**Background**
Postal operators want to sort parcels in ordinary halls, without building a steel platform. Our customers are integrators who equip such halls with 100 to 200 machines at a time. They need a floor-running parcel sorting robot that takes one parcel at an infeed conveyor, carries it at that height and puts it off sideways into a roll cage.

**Goals**
- Carry one parcel of up to 20 kg, 400 x 350 mm.
- Clear the parcel to either side within 1 s.
- Travel at 1.8 m/s or more, and brake from full speed within 2 m, fully loaded.
- Run 4 hours between charges.
- Let one person push a dead robot out of the lane.

**Constraints**
- Volume: 500 robots a year. Production cost: at most EUR 5,000 each.
- Infeed surface 1,000 mm above the floor; cage rims at 850 mm.
- Turn on the spot within a circle of 850 mm, the pitch of the hall's grid of floor codes.
- Mass without parcel: at most 60 kg, so that two people can lift it.
- Concrete floor with hollows up to 4 mm; dry hall, 5 to 35 °C, paper dust.
- The existing dock charges 25.6 V packs at 15 A. Its two contacts are 24 mm apart and 45 mm above the floor. Its two guides are 12 mm wide, 56 mm apart and up to 22 mm high.
- Rated power: 520 W.
- People work among the robots. ISO 3691-4 applies, and every stop button must stand a push of 250 N.
- The maker is a medium-sized machine builder with machining, sheet-metal, welding, printing, coating and assembly shops. Its regular suppliers offer castings, forgings, extrusions, plastic and rubber mouldings, springs, gears and electronics.

---

**1. A tall load on a small base sets the limits**

The parcel rides 1,000 mm up, while the base must turn within 850 mm. I allow 52 kg for the robot, so 72 kg loaded, with the mass centre about 570 mm high (an estimate). Two cases govern:
- Braking from 1.9 m/s at 1.2 m/s² takes 1.9² / (2 x 1.2) = 1.5 m.
- A 20 kg parcel at the belt's end, 250 mm out, tips with 20 x 9.81 x 0.25 = 49 N m.

**2. Two driven wheels in the middle, four castors round them**

Two driven wheels with one castor behind would be cheapest. A stop at 1.2 m/s² moves the floor reaction 570 x 1.2 / 9.81 = 70 mm forward, so the mass centre would have to sit that far behind the axle. Four driven wheels double the motors, reducers and drives, the dearest bought set; the cost aim rules them out.

The castor swivels stand 129 mm to each side and 177 mm fore and aft. The treads take 288 N together, which leaves about 418 N on the castors.
- Sideways they hold 418 x 0.129 = 54 N m against 49.
- With 18 mm of trail, the front contacts lie 159 mm ahead. A pair lifts at 418 x 0.159 / (72 x 0.57) = 1.6 m/s², if the mass is centred.

Both margins are thin, and a parcel 40 mm ahead of the middle lowers the second limit to about 1.4 m/s². The drives are therefore set to ramp and stop at 1.2 m/s², to go no faster than 1.9 m/s, and to reverse only at 0.3 m/s, to dock. Beyond that the robot heels on to rubber stops.

**3. Each wheel follows the floor on a vertical rail**

With rigid wheels between rigid castors, a 4 mm hollow would leave a wheel hanging. A swing arm is the simple cure. Stopping needs 72 x 1.2 / 2 = 43 N a tread, or 3.0 N m; on a 108 mm arm that changes the tread load by 28 N, and in one direction of travel it lowers it. A vertical slide has no such effect.

Each drive hangs on a size 15 profile rail with 5 mm of travel each way. A 2.2 mm wire spring, compressed from 72 to 34 mm, gives about 2.7 x 38 = 103 N; with the drive's weight the tread carries about 144 N. The stop then needs friction of 43 / 144 = 0.30, or 0.33 in a 5 mm hollow.

**4. Wheel drives with torque to spare**

A 200 W motor with holding brake gives 0.64 N m at 3,000 rpm. Through a 10:1 reducer, at about 90 % efficiency, and a 140 mm wheel that is about 5.7 N m rated and 2.2 m/s, of which the drives use 1.9. Ramping at 1.2 m/s² needs 72 x 1.2 / 2 x 0.07 = 3.0 N m.

The C45 stub axle runs in two 6005 bearings in a turned carrier, so the reducer's shaft carries torque only. The polyurethane tread is moulded into grooves and holes of the aluminium rim.

**5. A belt, because a tipping tray loses height**

At a friction of 0.5 a tray must tip 27°. A 500 mm tray then drops its edge 250 x sin 27° = 113 mm, to 887 mm, which leaves 37 mm over the cage rim for the tray's own thickness and play, and it cannot draw a parcel in from the infeed. A short cross belt does both at 1,000 mm.

The belt is 435 mm wide on 50 mm rollers 440 mm apart. Its ends lie 247 mm from the middle, almost over the base's sides. Two guides welded under its edges run in grooves at the roller ends.

At 1.5 m/s² and an assumed bed friction of 0.3, the belt pulls 20 x 1.5 + 20 x 9.81 x 0.3 = 89 N, or 2.3 N m at the roller. The 100 W gear motor gives 2 N m rated and 4 N m peak through its 2:1 toothed belt, and the ramp lasts only 0.7 s. A 400 mm parcel is clear in about 0.8 s. Guards at both ends leave about 3 mm to the belt.

**6. One extruded column, open for cables**

A 185 x 200 mm steel tube with 3 mm walls, 692 mm long, weighs 12.4 kg; the same walls in aluminium weigh 4.3 kg, or about 5.3 kg with the ports, beads and duct. The steel would take the robot to 59 of its 60 kg. The 6063-T6 profile also brings screw ports, dowel beads and a cable duct for the price of one die.

Low M8 button heads hold the head, because the belt motor hangs over one of them. Cap heads must not be fitted there.

**7. Stops at hand height and at foot height**

Two stop buttons sit in pockets of the base and two on the cheeks. Contact strips lie in the three rubber bumpers. A scanner looks forward, with its field chosen by speed: 2.1 m at full speed. Nothing scans behind, hence the slow reverse.

A 250 N push on a base button bends its 3 mm bracket to about 290 N/mm² at the foot's screw holes, so that bracket is S355.

A latching switch under the head frees the wheel brakes. If the pack is flat, a 24 V hand pack plugs in beside it.

**8. Power and cables**

The pack holds 25.6 x 24 = 614 Wh. Recharging at 20 % leaves 490 Wh, so four hours allow 120 W on average.

Three cables climb inside the column: power, signals and stops. Their M12 plugs screw in from above before the column comes down. A bight in each lets the column lift 250 mm for service. No cable runs outside.

**Making, at 500 a year**
- Moulded ABS: shell, cheeks, antenna cover and bezel. One cheek mould serves front and rear, turned half round, which spreads its cost over 1,000 a year. The port bracket is flame-retardant ABS.
- Die-cast A380: castor cups, 2,000 a year, with drafted walls and drilled holes.
- Laser-cut aluminium: 8 mm chassis plate, top ring, foot disc and side plates. They need no dies or moulds, which serves the cost aim.
- Laser-cut and bent: head tray, stainless slider bed, battery tray, stop brackets and end panels.
- Turned: posts, pads, bearing carriers, axles, hubs, rims and roller ends. Milled: wheel slides and uprights.
- Bought: motors, reducers, drives, castors, rails, bearings, belts, battery, safety controller, scanner, camera and computer.

**Assembly**
1. Screw the dowelled uprights, posts and scanner to the chassis from below; then lay it on the bench.
2. Fit bumpers, castors in their cups, lower spring caps with rods, lamps and deck electronics.
3. Build each wheel drive on the bench, hang it on its carriage, and add spring and upper cap.
4. Fit stop brackets and the units on the cups, then inner plate, ring and pads.
5. Tighten the column plugs, lower the column over its cables and screw down the disc.
6. Slide in the battery from behind; fit strap, port bracket and shell.
7. Build the head on its tray, tension both belts, close cheeks and ends, and raise the electronics lid.

For a battery change the shell slides up the column after six screws. The port bracket and strap then come off with two screws each. That is slow, but it keeps the outside closed.

**Check against the brief**
- 20 kg, 400 x 350 mm: the 435 mm belt takes the size. At the belt's end the load gives 49 against 54 N m, if the robot's mass is centred. A 4 mm hollow under one side's castors adds 72 x 9.81 x 0.57 x 4 / 258 = 6 N m, enough to heel it on to its rubber stops, where the tread, 242 mm out, holds it; this is to be tested. A belt start at 2 m/s² would alone take 20 x 2 x 1.1 = 44 N m, so a parcel that lies some 50 mm off the middle could rock the robot on to its rubber stops. The belt driver is therefore set to ramp at 1.5 m/s²: 20 x 1.5 x 1.1 = 33 N m, and with a parcel 50 mm off 33 + 20 x 9.81 x 0.05 = 43 against 54; to be tested.
- Clear within 1 s: met by calculation; 0.45 m at a belt speed of 1.0 m/s takes 0.45 / 1.0 + 1.0 / (2 x 1.5) = 0.8 s.
- Speed: met, 1.9 m/s against 1.8; the motors could reach 2.2, but the softer stop below goes with 1.9.
- Braking: 1.9² / (2 x 1.2) = 1.5 m by calculation, which leaves 0.5 m of the 2, or 0.26 s at full speed, for the response. A 20 kg parcel 40 mm ahead of the middle lowers the limit at which a castor pair lifts from 1.6 to about 1.4 m/s², so in a stop of 1.5 m/s² the robot could nod on to its rubber stops. The drives are therefore set to 1.9 m/s and a stop of 1.2 m/s²; this and the grip on a dusty floor are to be tested.
- Four hours: to be tested.
- Pushing a dead robot: brake release provided; effort to be tested.
- Cost: not costed; the EUR 5,000 needs suppliers' prices and shop hours before release. The single cheek mould, laser-cut plates and two-wheel drive serve it.
- Heights: met; belt at 1,000 mm, lowest screw heads under the head at about 885 mm, 35 above the cage rims.
- Turning circle: met, about 735 of 850 mm over the cheek corners.
- Mass: 52 kg estimated, of which the fourth millimetre of the head tray takes about 0.26 m² x 1 mm x 2.7 g/cm³ = 0.7 kg; to be weighed.
- Hollows: met for the driven wheels, with 5 mm of travel; the four castors are rigid and can rock over a hollow, which is to be tested.
- Dust and temperature: to be tested.
- Dock: met; contacts 24 mm apart and 45 mm up, guide slots 56 mm apart and 13 mm wide with flared mouths, behind notches that reach 23 mm up for guides of 22.
- Power: the motors are rated 2 x 200 + 100 = 500 W at their shafts. With losses, all three at full load would pass 520 W, so the drives' current limits must hold the sum down; the draw from the pack, with losses, brakes and electronics, is to be tested.
- ISO 3691-4: not met yet. It asks for PL d in detecting people; the scanner has no such rating, and the middle 170 mm of the rear has no contact strip. A rated scanner, and a strip or sensor there, must be added; the whole is then to be tested.
- 250 N on a stop button: the base bracket holds a central push, with 290 against 355 N/mm². Near the head's upper edge, 11 mm higher, the push gives 290 x 53 / 42 = 366, so the bracket must become 4 mm thick; the switches, and the cheeks' 3 mm ABS under the upper two, are to be tested. On a cheek button with 20 kg aboard, a 3 mm head tray is estimated to reach yield at the column's corner, with no reserve. The tray is therefore 4 mm thick, which lowers the stress to (3/4)² = 56 % of yield. This too is to be tested, and the head is no place to lean on.

design.py (build123d, millimetres) builds the pieces and their assembly, and ends with product, the parts list, where each made piece names the folder of its shop programs. Its other words: bodies: what moves as one, the first standing still; joins: how the copies of a body hold; joints: a tree, each at 0 in the pose drawn; holds_by: the pair that keeps a setting, or hand, or load; stops: copies that meet at the end of a range; couples: gears, screws, belts and cables; rolls: how it runs on the floor; springs: their two ends; cables: drawn only; order: each copy with the way it comes from, and how far; show: about six seconds of the product at work; along: threaded on before the wire is fixed; in_place: wound, tied or threaded where it sits; carries: the load of its use; yearly: how many are made in a year; spec: the ratings, loads, sizes and flows of such a product; drives: what moves each axis; tools: tool points with their payload; unit: two parts of one bought reducer or screw. Part 1 of 4:

FILE: design.py
import functools
import itertools
import math

from build123d import *


# Shell: a circle with flattened flanks, under a shoulder that falls further in front (+y) than behind
BASE_R, BASE_HALF_W, FLANK_R, BLEND_R = 300, 265, 900, 150
SKIRT_Z, RIM_Z, RIM_R, OPENING_R, CREASE_R = 45, 191, 244, 241, 6
SHOULDER_Z, SHOULDER_HALF_W, SHOULDER_HALF_L, SHOULDER_Y = 100, 355, 395, -60  # the oval that the shoulder falls toward
WALL, SHOULDER_WALL, DRAFT = 3, 3.7, 1.5  # the shoulder's wall is taken upright
TONGUE_W, ARCH_R = 160, 77
GROOVE_W, GROOVE_DEEP, GROOVE_PITCH = 4, 1, 12
REAR_GROOVES, FRONT_GROOVES = [106 + GROOVE_PITCH * k for k in range(5)], [68 + GROOVE_PITCH * k for k in range(4)]
POCKET_TURNS, POCKET_W, POCKET_TOP = (-46.5, 133.5), 84, 88  # stop pockets, front right and rear left
SLIT_TURNS, SLIT_ANGLE, SLIT_TOP = (24, -24, 154, -154), 21, 53  # lamp slits
WINDOW_W, WINDOW_H, WINDOW_Z, SIGHT_W, SIGHT_H, BEZEL_Y = 150, 42, 84, 84, 34, 279  # scanner window and its bezel
PORT_W, PORT_H, PORT_Z, BUTTON_Z, BUTTON_HOLE = 50, 24, 45, 85, 27
COVER_Y, COVER_INSET, COVER_GAP = (-195, -90), 14, 0.5  # antenna cover in the shoulder
COVER_SCREWS = [(168, -150), (194, -115)]
SHELL_POSTS = [(x, y) for y in (241, -241) for x in (98, -98)]
SHELL_EARS = [(250, 0), (-250, 0)]
BOSS_D, BOSS_BORE, BOSS_Z = 14, 9, 146
MOULDING_FLOAT = 1  # the outermost screws of shell and cheeks stand in slots, as the mouldings shrink and grow

# Bumpers and lamps
BUMPER_Z, BUMPER_H, BUMPER_PROUD, BUMPER_NOTCH_X, NOTCH_W, NOTCH_H = 16, 28, 5, 28, 14, 7
BUMPER_INSET, FLANGE_INSET, BUMPER_SLEEVE = 5, 24, (7, 4.3, 7)  # the screws tighten on sleeves, 1 shorter than the rubber
FRONT_BUMPER_SCREWS = [(s * x, y) for s in (1, -1) for x, y in ((50, 279), (204, 197), (241, 112))]
REAR_BUMPER_SCREWS = [(90, -269), (204, -197), (241, -112)]
STRIP_INSET, STRIP_T, STRIP_Z, STRIP_H, STRIP_END, STRIP_LEAD_Y = 3, 4, 25, 14, 4, 125  # a contact strip lies in each bumper
GUIDE_T, GUIDE_INNER_R, LAMP_R, LAMP_STANDOFF = 6, 277, 284, 20
LAMP_L, LAMP_W, LAMP_SCREWS, LAMP_PLUG = 52, 21, 42, (0, -11)  # the row of LEDs lies on the line of the screws

# Chassis and frame
CHASSIS_Z, PLATE_T, CHASSIS_INSET, WHEEL_CUT_X, CAMERA_HOLE = 18, 8, 6, 200, (90, 66)
DECK_Z = CHASSIS_Z + PLATE_T
DOCK_MOUTH, DOCK_SLOT, DOCK_FLARE, DOCK_DEEP, PANE_LAP, PANE_T = 20, 13, 14, 30, 4, 3  # flared slots behind the notches; the camera's pane
GUARD_X, GUARD_W, GUARD_HALF, GUARD_H, GUARD_FOOT = 239, 30, 79, 124, 18  # mudguards
POST_X, POST_Y, POST_FLATS, POST_TOP, POST_THREAD, POST_SPIGOT, POST_EAR = 130, 100, 22, 170, 26, (14, 7), 36
POSTS = [(sx * POST_X, sy * POST_Y) for sy in (1, -1) for sx in (1, -1)]
INNER_T, INNER_RIM, PLATFORM, PLATFORM_Y, TIE_HOLES = 4, (280, 350), (180, 220), 45, [(30, 55), (-30, 125)]
RING_T, RING_D, RING_BORE, PAD_D, PAD_H = 6, 476, 300, 56, 12
MODULE_CIRCLES, PAD_HOLE_TURNS = (380, 440), (24, 54)  # the ring's holes for other top modules; a small one on each side of a pad
PAD_PIN, PAD_COUNTERBORE, PAD_SINK = 22, 14, 8.5
DOWEL_L, DOWEL_SEAT, DOWEL_SLIP, DOWEL_HOLE, DOWEL_DEEP = 12, 3.97, 4.07, 4.1, 8  # 4 mm dowels: pressed, slid in, and in clearance
RING_Z = POST_TOP + INNER_T
PAD_Z = RING_Z + RING_T
DISC_Z = PAD_Z + PAD_H
DISC_D, DISC_T = 480, 6
PAD_SCREWS = [(x, y) for x in (13, -13) for y in (12, -12)]
DISC_SCREWS = [(x + u, y + v) for x, y in POSTS for u, v in PAD_SCREWS]
PAD_PINS = [(x + math.copysign(PAD_PIN, x), y) for x, y in POSTS]

# Castors, each in a closed cup that also carries an electric unit
CASTOR_R, CASTOR_TURNS = 219, (-36, 36, -144, 144)  # front right, front left, rear right, rear left
CASTOR_H, CASTOR_D, CASTOR_W, CASTOR_TRAIL, CASTOR_PITCH = 85, 65, 22, 18, 48
CASTOR_BOLTS = [(sx * CASTOR_PITCH / 2, sy * CASTOR_PITCH / 2) for sx in (1, -1) for sy in (1, -1)]
CUP_HOLE, CUP_BORE, CUP_NECK, CUP_KNEES, CUP_SKIRT, CUP_WALL, CUP_ROOF, CUP_DRAFT = 115, 109, 86, (42, 58), 5, 3, 4, 2.5
CUP_EAR_R, CUP_EAR_TURNS, CUP_EAR_W, CUP_EAR_T, CUP_BOSS_H, UNIT_EARS, UNIT_Z = 65, (80, 180, -80), 16, 5, 10, 72, 97
CUP_LAND = (24, 3)  # the gate is trimmed off at this flat

# Wheels; the x values are distances from the robot's middle along the axle
WHEEL_D, WHEEL_W, WHEEL_X, RIM_D, HUB_D, RIM_PCD, HUB_PCD, HUB_BORE, HUB_RING_D = 140, 36, 224, 128, 94, 108, 35, 12, 76
AXLE_Z = WHEEL_D / 2
RIM_BORE, RIM_WEB, HUB_X, HUB_FLANGE_D, HUB_T, HUB_RECESS = 120, 5, 246, 118, 12, 5
RIM_GROOVES, RIM_GROOVE, RIM_PEGS, RIM_PEG_D = (7, 25), (4, 1.5), 12, 6  # the tread is keyed into grooves and holes
AXLE_X, AXLE_D, AXLE_FLANGE_D, AXLE_FLANGE_T, AXLE_SHOULDER = 212, 25, 44, 8, (29, 3)
CARRIER_X, CARRIER_D, CARRIER_FLANGE_D, CARRIER_FLANGE_T, CARRIER_LIP = 207, 58, 84, 5, (41, 2)
WHEEL_BEARING, BEARING_X = (25, 47, 12), 216  # two 6005 side by side
FRAME_60, PILOT_D, FACE_PCD, SHAFT_D = 60, 50, 70, 14  # the standard 60 mm servo face
REDUCER_L, MOTOR_L, WHEEL_RATIO, KEY_X, KEY_W = 72, 100, 10, 227, 5  # DIN 6885 key
MOTOR_X = CARRIER_X - REDUCER_L

# Suspension: each drive rides up and down on a profile rail, so that its torque doesn't change the load on its tread
SLIDE_X, SLIDE_W, SLIDE_WEB, SLIDE_R, SLIDE_GAP, ARM_H, ARM_L, TRAVEL = 192, 30, 10, 44, 94, 40, 128, 5
TRACK_Y, TRACK_L, TRACK_SECTION, TRACK_PITCH, TRACK_THREAD = 108, 84, (15, 11, 15), 60, 8  # the standard profile rail of size 15
CARRIAGE, CARRIAGE_BLOCK, CARRIAGE_GAP, CARRIAGE_PITCH, CARRIAGE_SINK = (61.4, 34, 28), 39.4, 4.3, 26, (8, 4.5)
UPRIGHT_T, UPRIGHT_W, UPRIGHT_H, UPRIGHT_LIP = 25, 40, 88, 2
UPRIGHT_SCREWS, UPRIGHT_PINS, UPRIGHT_THREAD = [(-16, 12), (-7, -12)], [(-5, 14), (-18, -14)], 15  # from the rail's seat
SLIDE_MID, CARRIAGE_X = SLIDE_X + SLIDE_W / 2, SLIDE_X + SLIDE_W - SLIDE_WEB
TRACK_X = CARRIAGE_X - CARRIAGE[2]
CARRIAGE_SCREWS = [(sx * CARRIAGE_PITCH / 2, sy * CARRIAGE_PITCH / 2) for sx in (1, -1) for sy in (1, -1)]
SPRING_Y, TAIL_T, TAIL_L, ROD_HOLE, ROD_FLATS, ROD_L, ROD_STUD = -100, 12, 36, 14, 10, 80, 12
CAP_D, CAP_BORE, CAP_FLANGE_D, CAP_FLANGE_T, STOP_D, STOP_T = 19, 11.8, 28, 4, 20.2, 4
CAP_H = AXLE_Z - TAIL_T / 2 - TRAVEL - STOP_T - DECK_Z
# The two slides are independent. Each spring (2.7 N/mm) presses with 103 N, so a tread carries 144 N with its drive, and still 130 N in a hollow of 5.
SPRING_D, SPRING_WIRE, SPRING_COILS, SPRING_FREE = 26, 2.2, 6.5, 72
ROD_Z, SPRING_Z = DECK_Z + CAP_FLANGE_T, AXLE_Z + TAIL_T / 2
SPRING_L = ROD_Z + ROD_L - SPRING_Z

# Electrics of the base. The battery slides out backward, between the rear castors.
BATTERY, BATTERY_FRONT, BATTERY_PLAY, SHEET_T = (132, 168, 132), -44, 0.5, 1.5
BATTERY_Y, BATTERY_Z, BATTERY_REAR = BATTERY_FRONT - BATTERY[1] / 2, DECK_Z + SHEET_T, BATTERY_FRONT - BATTERY[1]
BATTERY_SIDE, BATTERY_WALL_W, BATTERY_HOOK, BATTERY_EARS = (115, 22), 120, 16, (174, 36, -66)  # the tray
BATTERY_SCREWS = [(x, BATTERY_EARS[2] + y) for x in (79, -79) for y in (10, -10)]
HOOK_H = SHEET_T + BATTERY[2] + BATTERY_PLAY
CUSHION, CUSHION_T, CUSHION_FITTED, CUSHION_Z = (100, 28, 2), 10, 6.7, 48
STRAP_Y, STRAP_W, STRAP_T, STRAP_FOOT, STRAP_LIP, STRAP_BASE = BATTERY_REAR - CUSHION_FITTED, 36, 3, 31, 20, (124, 44)
STRAP_SCREWS = [(52, -243), (-52, -243)]
SERVO_X, SERVO_Y, SERVO_EARS, EAR_T = 65, 77, 82, 3
CONTACTOR_AT, CONTACTOR_EARS, BLOCK_AT, BLOCK_EARS = (-145, -60), 60, (140, -58), 84
DECK_UNIT_FEET = [(x + s * ears / 2, y) for (x, y), ears in (((SERVO_X, SERVO_Y), SERVO_EARS), ((-SERVO_X, SERVO_Y), SERVO_EARS), (CONTACTOR_AT, CONTACTOR_EARS), (BLOCK_AT, BLOCK_EARS)) for s in (1, -1)]
SCANNER_Y, SCANNER_SCREWS, ANTENNA_AT = 248, [(20, 0), (-20, 0)], (216, -148)
CAMERA_SCREWS = [(x, y) for x in (15, -15) for y in (15, -15)]
BRACKET_R, BRACKET_TOP, BRACKET_SCREWS, STOP_AT = 276, 92, [(14, -14), (32, -14)], (10, 68)
BRACKET_T, BRACKET_HALF, BRACKET_WING, BRACKET_LOW, BRACKET_FOOT = 3, POCKET_W / 2 + 2, 10, 17, (6, 38, 22)
PORT_Y, PORT_WALL, PORT_FOOT, PORT_SCREWS, CONTACT_X = -291.5, 3, 3.5, [(26, 33), (-26, 33)], 12
PORT_BRACKET, SWITCH_HOLE, BEZEL_T = (72, 40, 78), 22.3, 2  # the standard 22 mm panel hole
# The contact's nuts tighten on its own neck, which is longer than the wall is thick; a flat on the neck keeps it from turning.
CONTACT_HEAD, CONTACT_NECK, CONTACT_FLAT, CONTACT_L, CONTACT_RELIEF = (14, 3), (9, PORT_WALL + 0.1), 3.5, 20, (4.6, 1.6)
STOP_HOLE, STOP_RISE, STOP_DEEP = 16.25, 19, 34  # stop buttons for the standard 16 mm panel hole
PCB_T, STANDOFF_H, PLUG_H = 1.6, 10, 7
CONTROL_BOARD, CONTROL_Y = (132, 84), 172
CONTROL_SCREWS = [(x, y) for x in (61, -61) for y in (37, -37)]
CONTROL_PLUGS = {
    "supply": (-48, -34), "button": (-32, -34), "rail": (-14, -34), "column": (10, -34), "battery": (32, -34), "drives": (46, -34),
    "rear left lamp": (-59, -16), "computer": (-59, 14), "rear right lamp": (59, -16), "safety": (59, 14),
    "front left lamp": (-42, 34), "left brake": (-8, 34), "brakes": (9, 34), "right brake": (26, 34), "front right lamp": (42, 34),
}

# Column
COLUMN_W, COLUMN_D, COLUMN_CORNER, COLUMN_TOP = 185, 200, 3, 890
COLUMN_WALL, SCREW_PORT_R, COLUMN_THREAD, DUCT_D, CABLE_HOLE, CABLE_X = 3, 7.5, 25, 20, 40, -45
COLUMN_Z = DISC_Z + DISC_T
COLUMN_SCREWS = [(sx * (COLUMN_W / 2 - SCREW_PORT_R), sy * (COLUMN_D / 2 - SCREW_PORT_R)) for sx in (1, -1) for sy in (1, -1)]
COLUMN_PINS, PIN_PORT_D = [(0, s * (COLUMN_D / 2 - COLUMN_WALL - 3)) for s in (1, -1)], 9
# The column's three cables plug from above into M12 sockets on the inner plate: the socket's y, the cable's diameter, and its place in the tray's grommet
COLUMN_LEADS = {"power": (-25, 6, (-2, -8)), "signal": (20, 6, (-8, 3)), "stops": (65, 5, (3, 7))}
COLUMN_LOOPS = {"power": (-100, -25), "signal": (-95, 55), "stops": (-45, 75)}
SOCKET_X, SOCKET_THREAD, SOCKET_FLATS, SOCKET_PLAY = -52, (16, 1.5), 14.5, 0.15  # two flats clock each socket in its hole
SOCKETS = [(SOCKET_X, y) for y, _, _ in COLUMN_LEADS.values()]
DISC_WINDOW, SLACK_ZS = (140, 164, 15), (260, 380, 440)  # the plugs stand in this window; each cable's bight lets the column be lifted 250 above them
DUCT_X = -COLUMN_W / 2 + COLUMN_WALL + DUCT_D / 2

# Head: cheeks and panels
HEAD_L, HEAD_Z, CHEEK_H, CHEEK_T, CHEEK_Y, CHEEK_CORNER, PANEL_TOP = 510, 888, 152, 38, 229, 35, 967
CHEEK_DRAFT, CHEEK_EDGE, SEAM_INSET, SEAM_W, SEAM_DEEP = 1, 4, 5, 0.9, 0.5
DIP_X, DIP_L, DIP_DEEP, DIP_RAMP = 125, 50, 7, 12
LENS_L, LENS_W, LENS_H, LENS_Z = 60, 13, 18, 925
CHEEK_SCREWS = [(x, 1018) for x in (-213, 0, 213)]
CORNER_Y, CORNER_ZS = 240, (899, 926)
PANEL_SCREWS = [(y, 945) for y in (-182, 0, 182)]
SIDE_T, TRAY_T, TRAY_SIDE_TOP, TRAY_END_TOP, TRAY_SIDE_X = 4, 4, 918, 952, 235
NIP_T, NIP_H, NIP_SLIDE = 4, 34, 10  # a guard behind each end panel leaves 3 to the belt; it is set lower as the idler is taken up
TRAY_L, TRAY_END_Y, MOTOR_NOTCH = HEAD_L - 2 * (SHEET_T + NIP_T), CHEEK_Y - 3 * TRAY_T, 56
PANEL_Z, PANEL_HALF, PANEL_LIP = COLUMN_TOP - SHEET_T, CHEEK_Y - 0.3, 20
TRAY_TOP = COLUMN_TOP + TRAY_T
PLATE_Y = CHEEK_Y + SIDE_T
PLATE_SCREWS = [(x, 908) for x in (-200, -70, 35, 200)]
BLOCK_W, BLOCK_H, CORNER_X, BLOCK_SCREWS, LUG_X, LUG_SCREWS = 14, 38, 244.3, (5, -5), -188, (13, -13)
CORNER_Z = sum(CORNER_ZS) / 2
CHEEK_LAMP_X, BARRIER_X, BARRIER_Z, GROMMET_AT, GROMMET_D = 209, 175, 1005, (0, 932), 22
HATCH_X, HATCH, LID, LID_T = -167, (110, 220), (130, 260), 3  # head board and belt driver stand on a lid under the tray
LID_SCREWS = [(HATCH_X + x, y) for x in (45, -45) for y in (120, -120)]
# Reset, brake release and the socket for a hand pack look down from the tray, under the rear stop button: x and hole
CONTROLS, CONTROLS_Y = {"reset": (135, 12.3), "release": (172, SWITCH_HOLE), "hand pack": (209, 12.3)}, -190
HEAD_BOARD, HEAD_BOARD_Y, DRIVER_AT, DRIVER_EARS = (100, 110), 45, (HATCH_X, -65), 76
HEAD_BOARD_SCREWS = [(x, y) for x in (45, -45) for y in (50, -50)]
HEAD_PLUGS = {
    "power": (-40, -16), "signal": (-40, 4), "stops": (-40, 30), "driver": (40, -16), "driver stop": (40, 0), "driver bus": (40, 16),
    "release": (40, 33), "reset": (24, 30), "hand pack": (10, 30),
    **{f"{end} {name}": (x, y) for end, y in (("front", 47), ("rear", -47))
       for name, x in (("left lamp", -32), ("left barrier", -17), ("stop", 0), ("right barrier", 17), ("right lamp", 32))},
}

# Head: conveyor
BELT_TOP, BELT_T, ROLLER_D, ROLLER_X, RAIL_T, RAIL_TOP = 1000, 2, 50, 220, 15, 991
ROLLER_Z = BELT_TOP - BELT_T - ROLLER_D / 2
RAIL_Y = -CHEEK_Y + RAIL_T
BELT_W, BELT_Y, ROLLER_END = 435, (RAIL_Y + CHEEK_Y) / 2, 17
TUBE_Y, TUBE_L = RAIL_Y + 1 + ROLLER_END, CHEEK_Y - RAIL_Y - 2 - 2 * ROLLER_END
TUBE_BORE, PLUG_D, PLUG_L, PLUG_HOLLOW, PRESS = 46, 47, 13, (32, 22), 0.08
# A standard K6 guide under each edge of the belt runs in a groove of each roller's end
VEE_W, VEE_H, VEE_FLANK, VEE_PLAY, VEE_DEEP = 6, 4, 15, 1, 5
ROLLER_BEARING, BEARING_LIP_D, STUB_SHOULDER_D, STUB_TIP, CAP_POCKET = (12, 28, 8), 22, 16, 3, 11  # 6001
HOUSING_D, HOUSING_FLANGE_D, HOUSING_FLANGE_T, HOUSING_PCD, HOUSING_L, BEARING_FLOAT = 32, 52, 4, 42, 13, 1
IDLER_X, IDLER_BAR, IDLER_HALF_L, TENSION_Y = -ROLLER_X, 20, 248, 240
TAKE_UP = (6, 17)  # outward 1.15 % of the belt's length; inward so that its guides pass over the rollers
BED_L, BED_SIDE, BED_END, BED_RELIEF, BED_STANDOFF = 348, 30, 20, 6, 15
BED_FRONT, BED_REAR = CHEEK_Y - BED_STANDOFF, RAIL_Y + BED_STANDOFF
BED_SCREWS, RAIL_SCREWS = [(x, 980) for x in (-150, 0, 150)], [(x, 958) for x in (-110, 110)]
TOOTH_PITCH, MOTOR_TEETH, ROLLER_TEETH, PULLEY_Y, PULLEY_L = 3, 20, 40, -236, 20.2
PULLEY_SEAT_D, SEAT_END_Y, FLAT_DEEP = 10, -257, 0.5
BELT_MOTOR_D, BELT_MOTOR_Z, BELT_MOTOR_PCD, BELT_MOTOR_PILOT, BELT_MOTOR_SLIDE = 42, 921, 35, 22, 3
PULLEY_CENTRES = 142.18  # for the 375 belt
BELT_SLOPE = math.degrees(math.asin((ROLLER_Z - BELT_MOTOR_Z) / PULLEY_CENTRES))
BELT_MOTOR_X = ROLLER_X - PULLEY_CENTRES * math.cos(math.radians(BELT_SLOPE))

# Standard sizes by thread
PITCH = {3: 0.5, 4: 0.7, 5: 0.8, 6: 1, 8: 1.25}
TAP_DRILL = {3: 2.5, 4: 3.3, 5: 4.2, 6: 5, 8: 6.8}
CLEAR = {3: 3.4, 4: 4.5, 5: 5.5, 6: 6.6, 8: 9}
CLINCH = {3: (4.2, 6.3, 1.5), 4: (5.4, 7.9, 2), 5: (6.4, 8.7, 2)}  # shank, body, height
CAP_HEAD = {3: (5.5, 2.5), 4: (7, 3), 5: (8.5, 4), 6: (10, 5), 8: (13, 6)}  # ISO 4762: head, key
BUTTON_HEAD = {3: (5.7, 2), 4: (7.6, 2.5), 5: (9.5, 3), 8: (14, 5)}  # ISO 7380: head, key
SUNK_HEAD, SINK = 2.24, 2.25  # ISO 10642 head and its countersink, in diameters
SHAFT_CLIP = {12: (11.5, 1, 3.3), 25: (23.9, 1.2, 4.2)}  # DIN 471: groove, thickness, lug
BORE_CLIP = (49.5, 1.75, 6.4)  # DIN 472 for a bore of 47
CLIP_PLAY, LEAD_IN = 0.1, 0.5
SHAFT_GRIP, BORE_GRIP = 0.01, 0.02  # pressed bearing seats: k5 on a shaft, N7 in a bore
WASHER, WIDE_WASHER = {4: (9, 4.3, 0.8), 6: (12, 6.4, 1.6)}, (12, 4.3, 1)  # ISO 7089; ISO 7093 M4
NUT, LOCK_WASHER = (6, 10, 5.2), (11.8, 6.1, 1.6)  # ISO 4032 and DIN 127 for M6

UP, DOWN, RIGHT, LEFT, FRONT, REAR = (0, 0, 1), (0, 0, -1), (1, 0, 0), (-1, 0, 0), (0, 1, 0), (0, -1, 0)
ON, UNDER = (Align.CENTER, Align.CENTER, Align.MIN), (Align.CENTER, Align.CENTER, Align.MAX)
SIDES = (1, -1)


def tan(degrees):
    return math.tan(math.radians(degrees))


def ring_of(pcd, count, start=0):
    turns = [math.radians(start + 360 * k / count) for k in range(count)]
    return [(pcd / 2 * math.cos(t), pcd / 2 * math.sin(t)) for t in turns]


def turned_by(degrees, x, y):
    return tuple(Vector(x, y).rotate(Axis.Z, degrees))[:2]


CASTORS = [turned_by(turn, 0, CASTOR_R) for turn in CASTOR_TURNS]
CUP_EARS, CUP_BOSSES = [turned_by(turn, 0, CUP_EAR_R) for turn in CUP_EAR_TURNS], [(s * UNIT_EARS / 2, 0) for s in SIDES]
CUP_FEET = [turned_by(turn, x, CASTOR_R + y) for turn in CASTOR_TURNS for x, y in CUP_EARS]
LAMP_POSTS = [turned_by(turn, s * LAMP_SCREWS / 2, LAMP_R) for turn in SLIT_TURNS for s in SIDES]
BRACKET_FEET = [turned_by(turn, x, BRACKET_R + y) for turn in POCKET_TURNS for x, y in BRACKET_SCREWS]
BUMPER_SCREWS = FRONT_BUMPER_SCREWS + [(s * x, y) for s in SIDES for x, y in REAR_BUMPER_SCREWS]
UPRIGHT_FEET, UPRIGHT_DOWELS = [[(s * (TRACK_X + x), TRACK_Y + s * y) for s in SIDES for x, y in points] for points in (UPRIGHT_SCREWS, UPRIGHT_PINS)]
ROD_FEET = [(s * SLIDE_MID, SPRING_Y) for s in SIDES]
GUARD_FEET = [(s * GUARD_X, end * (GUARD_HALF + GUARD_FOOT - 7)) for s in SIDES for end in SIDES]
PORT_FEET = [(x, PORT_Y + y) for x, y in PORT_SCREWS]
SCANNER_FEET = [(x, SCANNER_Y + y) for x, y in SCANNER_SCREWS]
CONTROL_FEET = [(x, CONTROL_Y + y) for x, y in CONTROL_SCREWS]
HEAD_BOARD_FEET = [(HATCH_X + x, HEAD_BOARD_Y + y) for x, y in HEAD_BOARD_SCREWS]
DRIVER_FEET = [(DRIVER_AT[0] + s * DRIVER_EARS / 2, DRIVER_AT[1]) for s in SIDES]
CHEEK_LAMP_FEET = [(s * CHEEK_LAMP_X + e * LAMP_SCREWS / 2, LENS_Z) for s in SIDES for e in SIDES]
BLOCK_FEET = [(s * CORNER_X, CORNER_Z + z) for s in SIDES for z in BLOCK_SCREWS] + [(LUG_X, ROLLER_Z + z) for z in LUG_SCREWS]
BARRIERS = [(s * BARRIER_X, BARRIER_Z) for s in SIDES]
HOUSING_FEET = [(ROLLER_X + x, ROLLER_Z + z) for x, z in ring_of(HOUSING_PCD, 4, 45)]
BELT_MOTOR_FEET = [(BELT_MOTOR_X + x, BELT_MOTOR_Z + z) for x, z in ring_of(BELT_MOTOR_PCD, 4, 45 + BELT_SLOPE)]


# ---------------------------------------------------------------- sketches and features that recur

def steps(*rows, z=0):
    """Half section of a round body from (diameter, length) rows, rising from z."""
    points = [(0, z)]
    for d, length in rows:
        points += [(d / 2, z), (d / 2, z + length)]
        z += length
    with BuildSketch(Plane.XZ) as half:
        Polygon(*points, (0, z), align=None)
    return half.sketch


def rims(builder, *places):
    """The circular edges about z at the given (diameter, height) places."""
    circles = builder.edges().filter_by(GeomType.CIRCLE)
    return [e for e in circles for d, z in places if abs(2 * e.radius - d) < 0.005 and (e.arc_center - Vector(0, 0, z)).length < 0.005]


def tapped(d, depth):
    """A blind tapped hole below z = 0, drilled three pitches deeper."""
    r, floor = TAP_DRILL[d] / 2, -depth - 3 * PITCH[d]
    with BuildPart() as hole:
        with BuildSketch(Plane.XZ):
            Polygon((0, 0), (0, floor - r * tan(31)), (r, floor), (r, -depth), (d / 2, -depth), (d / 2, 0), align=None)
        revolve(axis=Axis.Z)
    return hole.part


def pin_hole(d):
    """A blind hole for a dowel, below z = 0."""
    with BuildPart() as hole:
        with BuildSketch(Plane.XZ):
            Polygon((0, 0), (0, -DOWEL_DEEP - d / 2 * tan(31)), (d / 2, -DOWEL_DEEP), (d / 2, 0), align=None)
        revolve(axis=Axis.Z)
    return hole.part


def holes(points, d):
    """Circles to cut from the sketch that is being drawn."""
    with Locations(*points):
        Circle(d / 2, mode=Mode.SUBTRACT)


def countersinks(points, z, d, way=UP):
    """Countersunk clearance holes from the face at z, which looks along way."""
    with Locations(*[at((x, y, z), way) for x, y in points]):
        CounterSinkHole(CLEAR[d] / 2, SINK * d / 2, counter_sink_angle=90)


def folded(plane, points, t):
    """Section of sheet t thick to the left of a line of right angles, bent with an inner radius of t."""
    line = [Vector(p) for p in points]
    ways = [(b - a).normalized() for a, b in zip(line, line[1:])]
    lefts = [Vector(-w.Y, w.X) * t for w in ways]
    other = [line[0] + lefts[0], *(p + a + b for p, a, b in zip(line[1:], lefts, lefts[1:])), line[-1] + lefts[-1]]
    with BuildSketch(plane) as section:
        Polygon(*line, *other[::-1], align=None)
        for k, (a, b) in enumerate(zip(ways, ways[1:]), 1):
            outer, inner = (line[k], other[k]) if a.cross(b).Z > 0 else (other[k], line[k])
            fillet(section.vertices().sort_by_distance(outer)[0], 2 * t)
            fillet(section.vertices().sort_by_distance(inner)[0], t)
    return section.sketch


def at(point, way=UP, x=None):
    """A place whose z axis looks along way."""
    return Location(Plane(point, x_dir=x, z_dir=way))


# ---------------------------------------------------------------- skin of the base

def plan(inset=0):
    """The base from above: end arcs about the middle, flank arcs, and blends between them."""
    reach, far = BASE_R - BLEND_R, FLANK_R - BASE_HALF_W
    x = ((FLANK_R - BLEND_R) ** 2 - far**2 - reach**2) / (2 * far)
    centre = Vector(x, math.sqrt(reach**2 - x**2))
    end = centre.normalized() * (BASE_R - inset)
    flank = centre + (centre + Vector(far, 0)).normalized() * (BLEND_R - inset)
    with BuildSketch() as outline:
        with BuildLine():
            for s in SIDES:
                ThreePointArc((s * flank.X, -s * flank.Y), (s * (BASE_HALF_W - inset), 0), flank * s)
                RadiusArc(flank * s, end * s, inset - BLEND_R)
                ThreePointArc(end * s, (0, s * (BASE_R - inset)), (-s * end.X, s * end.Y))
                RadiusArc((-s * end.X, s * end.Y), (-s * flank.X, s * flank.Y), inset - BLEND_R)
        make_face()
    return outline.sketch


@functools.cache
def shell_body(inset=0, bottom=BUMPER_Z):
    """The shell as one solid, or what lies inset under its skin."""
    drop, top = inset * SHOULDER_WALL / WALL, RIM_Z - inset
    with BuildPart() as body:
        with BuildSketch(Plane.XY.offset(bottom)):
            add(plan(inset - (SKIRT_Z - bottom) * tan(DRAFT)))
        extrude(amount=RIM_Z, taper=DRAFT)
        for z in (0, top):
            fall = (RIM_Z - drop - z) / (RIM_Z - SHOULDER_Z)
            with BuildSketch(Plane.XY.offset(z)):
                with Locations((0, SHOULDER_Y * fall)):
                    Ellipse(RIM_R + (SHOULDER_HALF_L - RIM_R) * fall, RIM_R + (SHOULDER_HALF_W - RIM_R) * fall, rotation=90)
        loft(ruled=True, mode=Mode.INTERSECT)
        shoulder = body.faces().filter_by(GeomType.BSPLINE)[0]
        fillet([e for e in shoulder.edges() if e.bounding_box().max.Z < top - 1], CREASE_R - inset)
    return body.part


def cover_outline(gap=0):
    with BuildSketch() as outline:
        add(plan(COVER_INSET + gap))
        with Locations((BASE_R, sum(COVER_Y) / 2)):
            Rectangle(1.4 * BASE_R, COVER_Y[1] - COVER_Y[0] - 2 * gap, mode=Mode.INTERSECT)
        fillet(outline.vertices().sort_by(Axis.Y).filter_by(lambda v: v.X > BLEND_R and v.Y < COVER_Y[0] + 1), 14 - gap)
        fillet(outline.vertices().sort_by(Axis.X)[-1], 8 - gap)
    return outline.sketch


def window_outline(y, grow=0):
    with BuildSketch(Plane.XZ.offset(-y)) as outline:
        with Locations((0, WINDOW_Z)):
            RectangleRounded(WINDOW_W + 2 * grow, WINDOW_H + 2 * grow, WINDOW_H / 3 + grow)
    return outline.sketch


@functools.cache
def shell_grooves(end):
    """The grooves round the front (1) or the back (-1); they fade out where the flanks begin."""
    with BuildPart() as cuts:
        with BuildSketch(Plane.XZ.rotated((0, 0, 90 * end - 65))):
            for z in FRONT_GROOVES if end > 0 else REAR_GROOVES:
                with Locations((BASE_R - (z - SKIRT_Z) * tan(DRAFT), z)):
                    Trapezoid(GROOVE_W + 2 * GROOVE_DEEP, 2 * GROOVE_DEEP, 45, rotation=90)
        revolve(axis=Axis.Z, revolution_arc=130)
    return cuts.part


@functools.cache
def shell_windows(end):
    """The scanner's window in front (1); the charging port and the button's hole behind (-1)."""
    with BuildPart() as cuts:
        if end > 0:
            extrude(window_outline(BASE_R + 5, 0.5), amount=BASE_R + 5 - BEZEL_Y, taper=1)
        else:
            with BuildSketch(Plane.XZ.offset(BASE_R + 5)):
                with Locations((0, PORT_Z)):
                    RectangleRounded(PORT_W, PORT_H, 5)
                with Locations((0, BUTTON_Z)):
                    Circle(BUTTON_HOLE / 2)
            extrude(amount=-14, taper=2)
    return cuts.part


def shell_bosses():
    return [(x, y, BOSS_Z) for x, y in SHELL_POSTS] + [(x, y, RING_Z) for x, y in SHELL_EARS]


@functools.cache
def shell_screw_wells():
    with BuildPart() as wells:
        with Locations(*[(x, y, BOSS_Z) for x, y in SHELL_POSTS]):
            Cylinder(CLEAR[4] / 2, WALL, align=ON)
        with BuildSketch(Plane.XY.offset(RING_Z)):
            with Locations(*SHELL_EARS):
                SlotCenterToCenter(MOULDING_FLOAT, CLEAR[4])
        extrude(amount=WALL)
        with Locations(*shell_bosses()):
            with Locations((0, 0, WALL)):
                Cone(BOSS_BORE / 2, BOSS_BORE / 2 + 45 * tan(1), 45, align=ON)
    return wells.part


@functools.cache
def shell_room():
    """All that is hollow inside the shell, with the openings that run out at its lower edge and its top."""
    with BuildPart() as room:
        add(shell_body(WALL, BUMPER_Z - 5))
        with Locations(*shell_bosses()):
            Cone(BOSS_D / 2, BOSS_D / 2 + 45 * tan(1), 45, align=ON, mode=Mode.SUBTRACT)
        with Locations((0, 0, PAD_Z + 4)):
            Cone(OPENING_R + 0.2, OPENING_R - 0.2, 14, align=ON)
        with BuildSketch(Plane.XY.offset(BUMPER_Z - 5)):  # the skirt ends above the bumpers, but for the tongue behind
            Rectangle(2.2 * BASE_R, 2.2 * BASE_R)
            with Locations((0, -BASE_R)):
                Rectangle(TONGUE_W - 3, BASE_R / 2, mode=Mode.SUBTRACT)
        extrude(amount=SKIRT_Z - BUMPER_Z + 5, taper=2)
        with BuildSketch(Plane.XY.offset(BUMPER_Z - 5)):  # notches in the tongue for the dock's guides
            with Locations(*[(s * BUMPER_NOTCH_X, -BASE_R) for s in SIDES]):
                Rectangle(NOTCH_W + 0.5, 20)
        extrude(amount=NOTCH_H + 5, taper=2)
        for s in SIDES:  # wheel arches
            with BuildSketch(Plane.YZ.offset(s * (BASE_HALF_W - 10))):
                with BuildLine():
                    arch = CenterArc((0, AXLE_Z), ARCH_R, 2, 176)
                    lean = ARCH_R + 40 * tan(2)
                    Polyline(arch @ 1, (-lean, AXLE_Z - 40), (lean, AXLE_Z - 40), arch @ 0)
                make_face()
            extrude(amount=15, both=True)
        for turn in POCKET_TURNS:
            with BuildSketch(Plane(Rot(Z=turn) * Plane.XZ.offset(8 - BASE_R).location)) as pocket:
                with Locations((0, POCKET_TOP)):
                    Trapezoid(POCKET_W, 50, 87, align=(Align.CENTER, Align.MAX))
                fillet(pocket.vertices().group_by(Axis.Y)[-1], 8)
            extrude(amount=14, both=True)
        for turn in SLIT_TURNS:
            with BuildSketch(Plane(Rot(Z=turn) * Plane.XZ.offset(8 - BASE_R).location)):
                with Locations((0, SLIT_TOP)):
                    Trapezoid(2 * BASE_R * math.sin(math.radians(SLIT_ANGLE / 2)), 12, 87, align=(Align.CENTER, Align.MAX))
            extrude(amount=14, both=True)
        with BuildSketch(Plane.XY.offset(BOSS_Z)):
            add(cover_outline(-0.5))
        extrude(amount=50, taper=1)
    return room.part


def make_shell():
    with BuildPart() as shell:
        add(shell_body())
        add(shell_room(), mode=Mode.SUBTRACT)
        add(shell_screw_wells(), mode=Mode.SUBTRACT)
        for end in SIDES:
            add(shell_grooves(end), mode=Mode.SUBTRACT)
            add(shell_windows(end), mode=Mode.SUBTRACT)
    return shell.part


def cover_web(r, z):
    """A drafted drum of radius r at z, about the opening in the shell."""
    with BuildPart() as drum:
        with Locations((0, 0, z)):
            Cone(r, r + (RIM_Z + 1 - z) * tan(1), RIM_Z + 1 - z, align=ON)
    return drum.part


def make_antenna_cover():
    with BuildPart() as cover:
        add(shell_body())
        add(shell_body(WALL, BUMPER_Z - 5), mode=Mode.SUBTRACT)
        add(cover_web(OPENING_R + 2.5, PAD_Z))  # a web, and a foot that is screwed to the ring under the disc
        add(shell_body(), mode=Mode.INTERSECT)
        add(cover_web(OPENING_R - 0.2, PAD_Z + WALL), mode=Mode.SUBTRACT)
        add(cover_web(OPENING_R - 24, PAD_Z - 1), mode=Mode.SUBTRACT)
        with BuildSketch(Plane.XY.offset(BOSS_Z + 15)):
            add(cover_outline(COVER_GAP))
        extrude(amount=35, taper=1, mode=Mode.INTERSECT)
        with Locations(*[(x, y, PAD_Z) for x, y in COVER_SCREWS]):
            Cylinder(CLEAR[4] / 2, WALL, align=ON, mode=Mode.SUBTRACT)
    return cover.part


def behind_front(inset):
    """What lies inset behind the round front of the shell."""
    with BuildPart() as drum:
        with Locations(Pos(0, 0, SKIRT_Z - 20)):
            Cone(BASE_R - inset + 20 * tan(DRAFT), BASE_R - inset - 100 * tan(DRAFT), 120, align=ON)
    return drum.part


def bezel_funnel(wall=0):
    """The scanner's field of view, or the dish of that wall round it."""
    with BuildPart() as funnel:
        for y, w, h, r in ((BEZEL_Y, SIGHT_W, SIGHT_H, 10), (BASE_R, WINDOW_W + 30, WINDOW_H, 14)):
            with BuildSketch(Plane.XZ.offset(-y)):
                with Locations((0, WINDOW_Z)):
                    RectangleRounded(w + 4 * wall, h + 2 * wall, r + wall)
        loft()
        extrude(funnel.faces().sort_by(Axis.Y)[0], amount=1.2)
    return funnel.part


def bezel_body():
    with BuildPart() as body:
        extrude(window_outline(BEZEL_Y, 5), amount=-25)  # flange, glued to the inside of the shell
        add(behind_front(WALL + BEZEL_T), mode=Mode.SUBTRACT)
        add(bezel_funnel(BEZEL_T))
    return body.part


def make_scanner_bezel():
    with BuildPart() as bezel:
        add(bezel_body())
        add(behind_front(WALL + 0.05), mode=Mode.INTERSECT)
        add(bezel_funnel(), mode=Mode.SUBTRACT)
    return bezel.part


FRONT_STRETCH, REAR_STRETCH = (-BASE_R - 10, ARCH_R, BASE_R + 10), (TONGUE_W / 2 + 1, -BASE_R - 10, -ARCH_R)  # left end, and the ends in y


def stretch_of(x0, y0, y1, short=0):
    with BuildSketch() as stretch:
        with Locations((x0 + short, y0 + short)):
            Rectangle(2 * BASE_R + 20, y1 - y0 - 2 * short, align=Align.MIN)
    return stretch.sketch


def strip_room(stretch, bottom=BUMPER_Z):
    """The slot for a contact strip, open downward; from the strip's own height, the strip."""
    with BuildPart() as room:
        with BuildSketch(Plane.XY.offset(bottom)):
            add(plan(STRIP_INSET - STRIP_T))
            add(plan(STRIP_INSET), mode=Mode.SUBTRACT)
            add(stretch_of(*stretch, STRIP_END), mode=Mode.INTERSECT)
        extrude(amount=STRIP_Z + STRIP_H - bottom)
    return room.part


FLANGE_TOP = 2 * BUMPER_Z + BUMPER_H - DECK_Z


def bumper(stretch, screws, lead_y):
    """A rubber band whose outer lip presses on a contact strip; a flange at half its height holds it on the chassis."""
    x0, x1, _ = BRACKET_FOOT
    with BuildPart() as band:
        with BuildSketch(Plane.XY.offset(BUMPER_Z)):
            add(plan(-BUMPER_PROUD))
            add(plan(BUMPER_INSET), mode=Mode.SUBTRACT)
        extrude(amount=BUMPER_H)
        rim = band.faces().filter_by(Axis.Z)
        fillet([e for face in rim for e in face.outer_wire().edges()], 3)
        with BuildSketch(Plane.XY.offset(DECK_Z)):
            add(plan(BUMPER_INSET - 1))
            add(plan(FLANGE_INSET), mode=Mode.SUBTRACT)
            holes(screws, BUMPER_SLEEVE[0] - 0.2)
            holes(LAMP_POSTS, 7)
            holes(CASTORS, CUP_HOLE + 3)
            Rectangle(2 * BASE_R, 2 * (GUARD_HALF + GUARD_FOOT + 2), mode=Mode.SUBTRACT)
            with Locations(*[Rot(Z=s * turn) * Pos(s * (x0 + x1) / 2, BRACKET_R + 1) for turn in POCKET_TURNS for s in SIDES]):
                Rectangle(x1 - x0 + 2, FLANGE_INSET, align=(Align.CENTER, Align.MAX), mode=Mode.SUBTRACT)
        extrude(amount=FLANGE_TOP - DECK_Z)
        add(strip_room(stretch), mode=Mode.SUBTRACT)
        with BuildSketch(Plane.XY.offset(FLANGE_TOP)):  # the strip's lead leaves here
            add(plan(STRIP_INSET - 0.5))
            with Locations((BASE_R, lead_y)):
                Rectangle(BASE_R, STRIP_T, mode=Mode.INTERSECT)
        extrude(amount=BUMPER_H, mode=Mode.SUBTRACT)
        extrude(stretch_of(*stretch), amount=BASE_R, mode=Mode.INTERSECT)
    return band.part


def make_front_bumper():
    with BuildPart() as front:
        add(bumper(FRONT_STRETCH, FRONT_BUMPER_SCREWS, STRIP_LEAD_Y))
        with Locations(*[(s * BUMPER_NOTCH_X, BASE_R, BUMPER_Z) for s in SIDES]):  # notches for the dock's guides
            Box(NOTCH_W, 20, 2 * NOTCH_H, mode=Mode.SUBTRACT)
    return front.part


def make_rear_bumper():
    return bumper(REAR_STRETCH, REAR_BUMPER_SCREWS, -STRIP_LEAD_Y)


def make_left_rear_bumper():
    return mirror(make_rear_bumper(), Plane.YZ)


def make_front_strip():
    return strip_room(FRONT_STRETCH, STRIP_Z)


def make_rear_strip():
    """Turned over, it also serves on the left."""
    return strip_room(REAR_STRETCH, STRIP_Z)


def make_light_guide():
    with BuildPart() as guide:
        with BuildSketch() as flat:
            with Locations((0, -LAMP_R)):
                Circle(BASE_R - 0.3)
                Circle(GUIDE_INNER_R, mode=Mode.SUBTRACT)
            Rectangle(2 * BASE_R * math.sin(math.radians(SLIT_ANGLE / 2)) - 3, 60, mode=Mode.INTERSECT)
            fillet(flat.vertices(), 1)
            SlotOverall(LAMP_SCREWS - 12, 6, mode=Mode.SUBTRACT)  # the LEDs shine into the edge of this slot
            holes([(s * LAMP_SCREWS / 2, 0) for s in SIDES], 4.5)
        extrude(amount=GUIDE_T)
    return guide.part


# ---------------------------------------------------------------- frame of the base

CHASSIS_SUNK = {8: POSTS, 6: UPRIGHT_FEET, 3: SCANNER_FEET}
CHASSIS_TAPPED = {6: CUP_FEET + ROD_FEET + [ANTENNA_AT], 5: BATTERY_SCREWS + STRAP_SCREWS,
                  4: BUMPER_SCREWS + BRACKET_FEET + PORT_FEET + DECK_UNIT_FEET + GUARD_FEET + SHELL_POSTS, 3: LAMP_POSTS + CONTROL_FEET}


def make_chassis_plate():
    edge = BASE_R - CHASSIS_INSET
    with BuildPart() as plate:
        with BuildSketch() as flat:
            add(plan(CHASSIS_INSET))
            with Locations((WHEEL_CUT_X + 50, 0), (-WHEEL_CUT_X - 50, 0)):
                RectangleRounded(100, 2 * ARCH_R, 6, mode=Mode.SUBTRACT)
            fillet(flat.vertices().filter_by(lambda v: abs(v.X) > WHEEL_X and abs(v.Y) < ARCH_R + 1), 3)
            with Locations(*[Rot(Z=turn) * Pos(s * BUMPER_NOTCH_X, edge) for turn in (0, 180) for s in SIDES]):  # they lead the dock's guides in
                SlotOverall(2 * DOCK_DEEP, DOCK_SLOT, rotation=90, mode=Mode.SUBTRACT)
                Polygon((-DOCK_MOUTH / 2, 0), (-DOCK_SLOT / 2, -DOCK_FLARE), (DOCK_SLOT / 2, -DOCK_FLARE), (DOCK_MOUTH / 2, 0), align=None, mode=Mode.SUBTRACT)
            RectangleRounded(*CAMERA_HOLE, 10, mode=Mode.SUBTRACT)
            holes(CASTORS, CUP_HOLE)
            holes(UPRIGHT_DOWELS, DOWEL_SEAT)
            for d, points in CHASSIS_TAPPED.items():
                holes(points, d)
        extrude(amount=PLATE_T)
        for d, points in CHASSIS_SUNK.items():
            countersinks(points, 0, d, DOWN)
    return plate.part


def make_camera_pane():
    """Shuts the camera's hole, and is wiped from below."""
    with BuildPart() as pane:
        with BuildSketch():
            RectangleRounded(CAMERA_HOLE[0] + 2 * PANE_LAP, CAMERA_HOLE[1] + 2 * PANE_LAP, 10)
        extrude(amount=PANE_T)
    return pane.part


def cup_section(wall=0):
    """Half of the room in which a castor swings, or of the cup round it; z = 0 is the floor."""
    bottom, (knee, neck), top = DECK_Z - CUP_SKIRT, CUP_KNEES, CASTOR_H + wall * CUP_ROOF / CUP_WALL
    wide = [(CUP_BORE / 2 + wall - (z - bottom) * tan(CUP_DRAFT), z) for z in (bottom, DECK_Z, knee + wall / 4)]
    narrow = [(CUP_NECK / 2 + wall + (CASTOR_H - z) * tan(CUP_DRAFT), z) for z in (neck + wall / 4, top)]
    skirt = [(wide[1][0] - CUP_SKIRT * tan(CUP_DRAFT), bottom), wide[1]] if wall else wide[:1]
    with BuildSketch(Plane.XZ) as section:
        Polygon((0, bottom), *skirt, wide[2], *narrow, (0, top), align=None)
        for corner, r in zip((wide[2], *narrow), (12 + wall, 12 - wall, 1.5 + wall / 2)):
            fillet(section.vertices().sort_by_distance(corner)[0], r)
    return section.sketch

@functools.cache
def cup_casting():
    """A skirt centres it in the chassis, three ears hold it; four bosses take the castor's screws, and two a unit's."""
    roof = CASTOR_H + CUP_ROOF
    with BuildPart() as cup:
        revolve(cup_section(CUP_WALL), Axis.Z)
        with BuildSketch(Plane.XY.offset(DECK_Z)):
            with Locations(*[Rot(Z=turn + 90) * Pos(CUP_EAR_R - CUP_EAR_W / 2, 0) for turn in CUP_EAR_TURNS]):
                SlotCenterToCenter(CUP_EAR_W, CUP_EAR_W)
        extrude(amount=CUP_EAR_T, taper=CUP_DRAFT)
        with BuildSketch(Plane.XY.offset(DECK_Z)):
            Rectangle(CUP_LAND[0], CUP_HOLE / 2, align=(Align.CENTER, Align.MIN))
        extrude(amount=CUP_LAND[1])
        for points, d, top in ((CASTOR_BOLTS, 6, CASTOR_H + CUP_BOSS_H), (CUP_BOSSES, 4, UNIT_Z)):
            with Locations(*[(x, y, roof) for x, y in points]):
                Cone(d + 0.5 + (top - roof) * tan(CUP_DRAFT), d + 0.5, top - roof, align=ON)
        fillet(cup.edges().filter_by(GeomType.CIRCLE).filter_by(lambda e: abs(e.arc_center.Z - roof) < 0.01 and e.radius < CUP_EAR_W), 1)
        revolve(cup_section(), Axis.Z, mode=Mode.SUBTRACT)
    return cup.part


def make_castor_cup():
    with BuildPart() as cup:
        add(cup_casting())
        with Locations(*CASTOR_BOLTS):
            Hole(3)
        with Locations(*CUP_EARS):
            Hole(CLEAR[6] / 2)
        with Locations(*CUP_BOSSES):
            Hole(2)
    return cup.part


def make_mudguard():
    half, foot = GUARD_HALF, GUARD_HALF + GUARD_FOOT
    with BuildPart() as guard:
        extrude(folded(Plane.YZ, [(-foot, 0), (-half, 0), (-half, GUARD_H), (half, GUARD_H), (half, 0), (foot, 0)], SHEET_T), amount=GUARD_W / 2, both=True)
        with Locations(*[(0, y) for _, y in GUARD_FEET[:2]]):
            Hole(CLEAR[4] / 2)
    return guard.part


POST_L = POST_TOP - DECK_Z


def make_post():
    """A countersunk screw draws it down on the chassis while a spanner holds it; its spigot centres the inner plate and the ring."""
    d, top = POST_SPIGOT[0] - 0.3, POST_L + POST_SPIGOT[1]
    with BuildPart() as post:
        with BuildSketch():
            RegularPolygon(POST_FLATS / 2, 6, major_radius=False)
        extrude(amount=POST_L)
        Cylinder(d / 2, top, align=ON)
        chamfer(rims(post, (d, top)), 1)
        with Locations(at((0, 0, top)), at((0, 0, 0), DOWN)):
            add(tapped(8, POST_THREAD), mode=Mode.SUBTRACT)
    return post.part


INNER_TAPPED = {4: SHELL_EARS}


def socket_neck(play=0):
    with BuildSketch() as neck:
        Circle(SOCKET_THREAD[0] / 2 + play)
        Rectangle(SOCKET_FLATS + 2 * play, 2 * SOCKET_FLATS, mode=Mode.INTERSECT)
    return neck.sketch


def make_inner_plate():
    """A rim, a platform and spokes; two arms reach out over the wheels to the shell."""
    with BuildPart() as plate:
        with BuildSketch(mode=Mode.PRIVATE) as windows:
            Circle(INNER_RIM[0] / 2)
            with Locations((0, PLATFORM_Y)):
                Rectangle(*PLATFORM, mode=Mode.SUBTRACT)
            with Locations((50, -INNER_RIM[0] / 2), (-50, -INNER_RIM[0] / 2)):
                Rectangle(10, INNER_RIM[0] - 80, mode=Mode.SUBTRACT)
            with Locations((0, -20), (0, 55)):
                Rectangle(INNER_RIM[1], 10, mode=Mode.SUBTRACT)
            fillet(windows.vertices(), 3)
        with BuildSketch():
            Circle(INNER_RIM[1] / 2)
            with Locations(*POSTS):
                Circle(POST_EAR / 2)
            SlotCenterToCenter(2 * SHELL_EARS[0][0] - 12, 24)
            add(windows.sketch, mode=Mode.SUBTRACT)
            holes(POSTS, POST_SPIGOT[0])
            holes(CAMERA_SCREWS, CLEAR[3])
            holes([(0, 0)], 12)
            holes(TIE_HOLES, 6)
            with Locations(*SOCKETS):
                add(socket_neck(SOCKET_PLAY), mode=Mode.SUBTRACT)
            for d, points in INNER_TAPPED.items():
                holes(points, d)
        extrude(amount=INNER_T)
    return plate.part


MODULE_HOLES = [p for pcd in MODULE_CIRCLES for p in ring_of(pcd, 4)]


def make_top_ring():
    with BuildPart() as ring:
        with BuildSketch() as flat:
            Circle(RING_D / 2)
            Circle(RING_BORE / 2, mode=Mode.SUBTRACT)
            with Locations(*POSTS):  # an ear under each pad
                Circle(PAD_D / 2)
            fillet(flat.vertices().filter_by(lambda v: abs(math.hypot(v.X, v.Y) - RING_BORE / 2) < 0.01 and abs(v.Y) > 1), 8)
            holes(POSTS, POST_SPIGOT[0])
            holes(PAD_PINS, DOWEL_SEAT)
            holes(COVER_SCREWS, 4)
            holes(MODULE_HOLES, CLEAR[6])
            holes([turned_by(s * turn, e * MODULE_CIRCLES[0] / 2, 0) for turn in PAD_HOLE_TURNS for s in SIDES for e in SIDES], CLEAR[5])
        extrude(amount=RING_T)
    return ring.part


def make_pad():
    with BuildPart() as pad:
        Cylinder(PAD_D / 2, PAD_H, align=ON)
        chamfer(pad.edges().filter_by(GeomType.CIRCLE), 1)
        with Locations((0, 0, PAD_H)):
            CounterBoreHole(CLEAR[8] / 2, PAD_COUNTERBORE / 2, PAD_SINK)
        with Locations(*PAD_SCREWS):
            Hole(3)
        with Locations((PAD_PIN, 0)):
            Hole(DOWEL_HOLE / 2)
    return pad.part


BATTERY_HALF = BATTERY[0] / 2 + BATTERY_PLAY + SHEET_T


def battery_tray_ears():
    length, width, y = BATTERY_EARS
    with BuildSketch() as ears:
        with Locations((0, y)):
            RectangleRounded(length, width, 3)
        holes(BATTERY_SCREWS, CLEAR[5])
    return ears.sketch


def make_battery_tray():
    """Two sides guide the pack; the front wall stops it, and hooks over its top."""
    half, front, top, (length, height) = BATTERY_HALF, BATTERY_FRONT + SHEET_T, HOOK_H + SHEET_T, BATTERY_SIDE
    with BuildPart() as tray:
        extrude(folded(Plane.YZ, [(BATTERY_REAR, 0), (front, 0), (front, top), (front - BATTERY_HOOK, top)], SHEET_T), amount=BATTERY_WALL_W / 2, both=True)
        extrude(folded(Plane.XZ.offset(-BATTERY_REAR), [(-half, height), (-half, 0), (half, 0), (half, height)], SHEET_T), amount=length, dir=FRONT)
        extrude(battery_tray_ears(), amount=SHEET_T, dir=UP)
    return tray.part


def make_battery_strap():
    """Presses the pack forward through a cushion, and hooks over its rear edge; y = 0 is the face toward the pack."""
    width, height = STRAP_BASE
    with BuildPart() as strap:
        extrude(folded(Plane.YZ, [(-STRAP_FOOT, 0), (0, 0), (0, HOOK_H), (STRAP_LIP, HOOK_H)], STRAP_T), amount=STRAP_W / 2, both=True)
        extrude(folded(Plane.YZ, [(-STRAP_FOOT, 0), (0, 0), (0, height)], STRAP_T), amount=width / 2, both=True)
        with Locations(*[(x, y - STRAP_Y) for x, y in STRAP_SCREWS]):
            Hole(CLEAR[5] / 2)
    return strap.part


def make_battery_cushion():
    with BuildPart() as cushion:
        with BuildSketch():
            RectangleRounded(*CUSHION)
        extrude(amount=CUSHION_T)
    return cushion.part


def make_stop_bracket():
    """The black pocket behind a window of the shell: a back, two wings and a foot; +y looks outward."""
    half, (x0, x1, foot) = BRACKET_HALF, BRACKET_FOOT
    with BuildPart() as bracket:
        line = [(-half, BRACKET_WING), (-half, -BRACKET_T), (half, -BRACKET_T), (half, BRACKET_WING)]
        extrude(folded(Plane.XY.offset(BRACKET_LOW), line, BRACKET_T), amount=BRACKET_TOP - DECK_Z - BRACKET_LOW, dir=UP)
        extrude(folded(Plane.YZ.offset(x0), [(-foot, 0), (0, 0), (0, 2 * BRACKET_LOW)], BRACKET_T), amount=x1 - x0, dir=RIGHT)
        with Locations(*BRACKET_SCREWS):
            Hole(CLEAR[4] / 2)
        with Locations(at((STOP_AT[0], 0, STOP_AT[1] - DECK_Z), FRONT)):
            Hole(STOP_HOLE / 2)
    return bracket.part


def contact_neck(play=0):
    with BuildSketch() as neck:
        Circle(CONTACT_NECK[0] / 2 + play)
        with Locations((CONTACT_FLAT + play, 0)):
            Rectangle(CONTACT_NECK[0], CONTACT_NECK[0], align=(Align.MIN, Align.CENTER), mode=Mode.SUBTRACT)
    return neck.sketch


def make_port_bracket():
    """Carries the charging contacts and the power button: a wall, a foot and two gussets; +y looks inward."""
    width, depth, height = PORT_BRACKET
    with BuildPart() as bracket:
        with BuildSketch(Plane.XZ) as wall:
            with Locations((0, height)):
                Rectangle(width, height + 2, align=(Align.CENTER, Align.MAX))
            fillet(wall.vertices().group_by(Axis.Y)[-1], 14)
        extrude(amount=-depth, taper=0.5)
        with BuildSketch(Plane.XZ.offset(-PORT_WALL)):
            with Locations((0, PORT_FOOT)):
                Rectangle(width - 2 * PORT_WALL, height, align=(Align.CENTER, Align.MIN))
        extrude(amount=-depth, taper=-0.5, mode=Mode.SUBTRACT)
        with BuildSketch(Plane.YZ):
            Polygon((0, 0), (depth, 0), (depth, 2 * PORT_FOOT), (PORT_WALL, height - 20), (PORT_WALL, height), (0, height), align=None)
        extrude(amount=width, both=True, mode=Mode.INTERSECT)
        with BuildSketch(Plane.XZ):  # a collar closes the gap to the shell's port
            with Locations((0, PORT_Z - DECK_Z)):
                RectangleRounded(PORT_W + 1, PORT_H + 1, 5.5)
                RectangleRounded(PORT_W - 3, PORT_H - 3, 3.5, mode=Mode.SUBTRACT)
        extrude(amount=2.8)
        with BuildSketch(Plane.XZ):
            with Locations((0, BUTTON_Z - DECK_Z)):
                Circle(SWITCH_HOLE / 2)
            with Locations(*[(s * CONTACT_X, PORT_Z - DECK_Z) for s in SIDES]):
                add(contact_neck(0.15))
        extrude(amount=-PORT_WALL, mode=Mode.SUBTRACT)
        with Locations(*PORT_SCREWS):
            Cylinder(CLEAR[4] / 2, PORT_FOOT, align=ON, mode=Mode.SUBTRACT)
    return bracket.part


def make_charge_contact():
    with BuildPart() as contact:
        revolve(steps((6, CONTACT_L - CONTACT_NECK[1] - CONTACT_RELIEF[1]), (CONTACT_RELIEF[0], CONTACT_RELIEF[1] + CONTACT_NECK[1]), CONTACT_HEAD, z=-CONTACT_L), Axis.Z)
        extrude(contact_neck(), amount=CONTACT_NECK[1], dir=DOWN)
        chamfer(rims(contact, (6, -CONTACT_L), CONTACT_HEAD), 0.7)
    return contact.part


# ---------------------------------------------------------------- wheel drives; z of each round piece points outward along the axle

SLIDE_SHOULDER = TRACK_Y - CARRIAGE[1] / 2
SLIDE_SCREWS = [(TRACK_Y + x, y) for x, y in CARRIAGE_SCREWS]
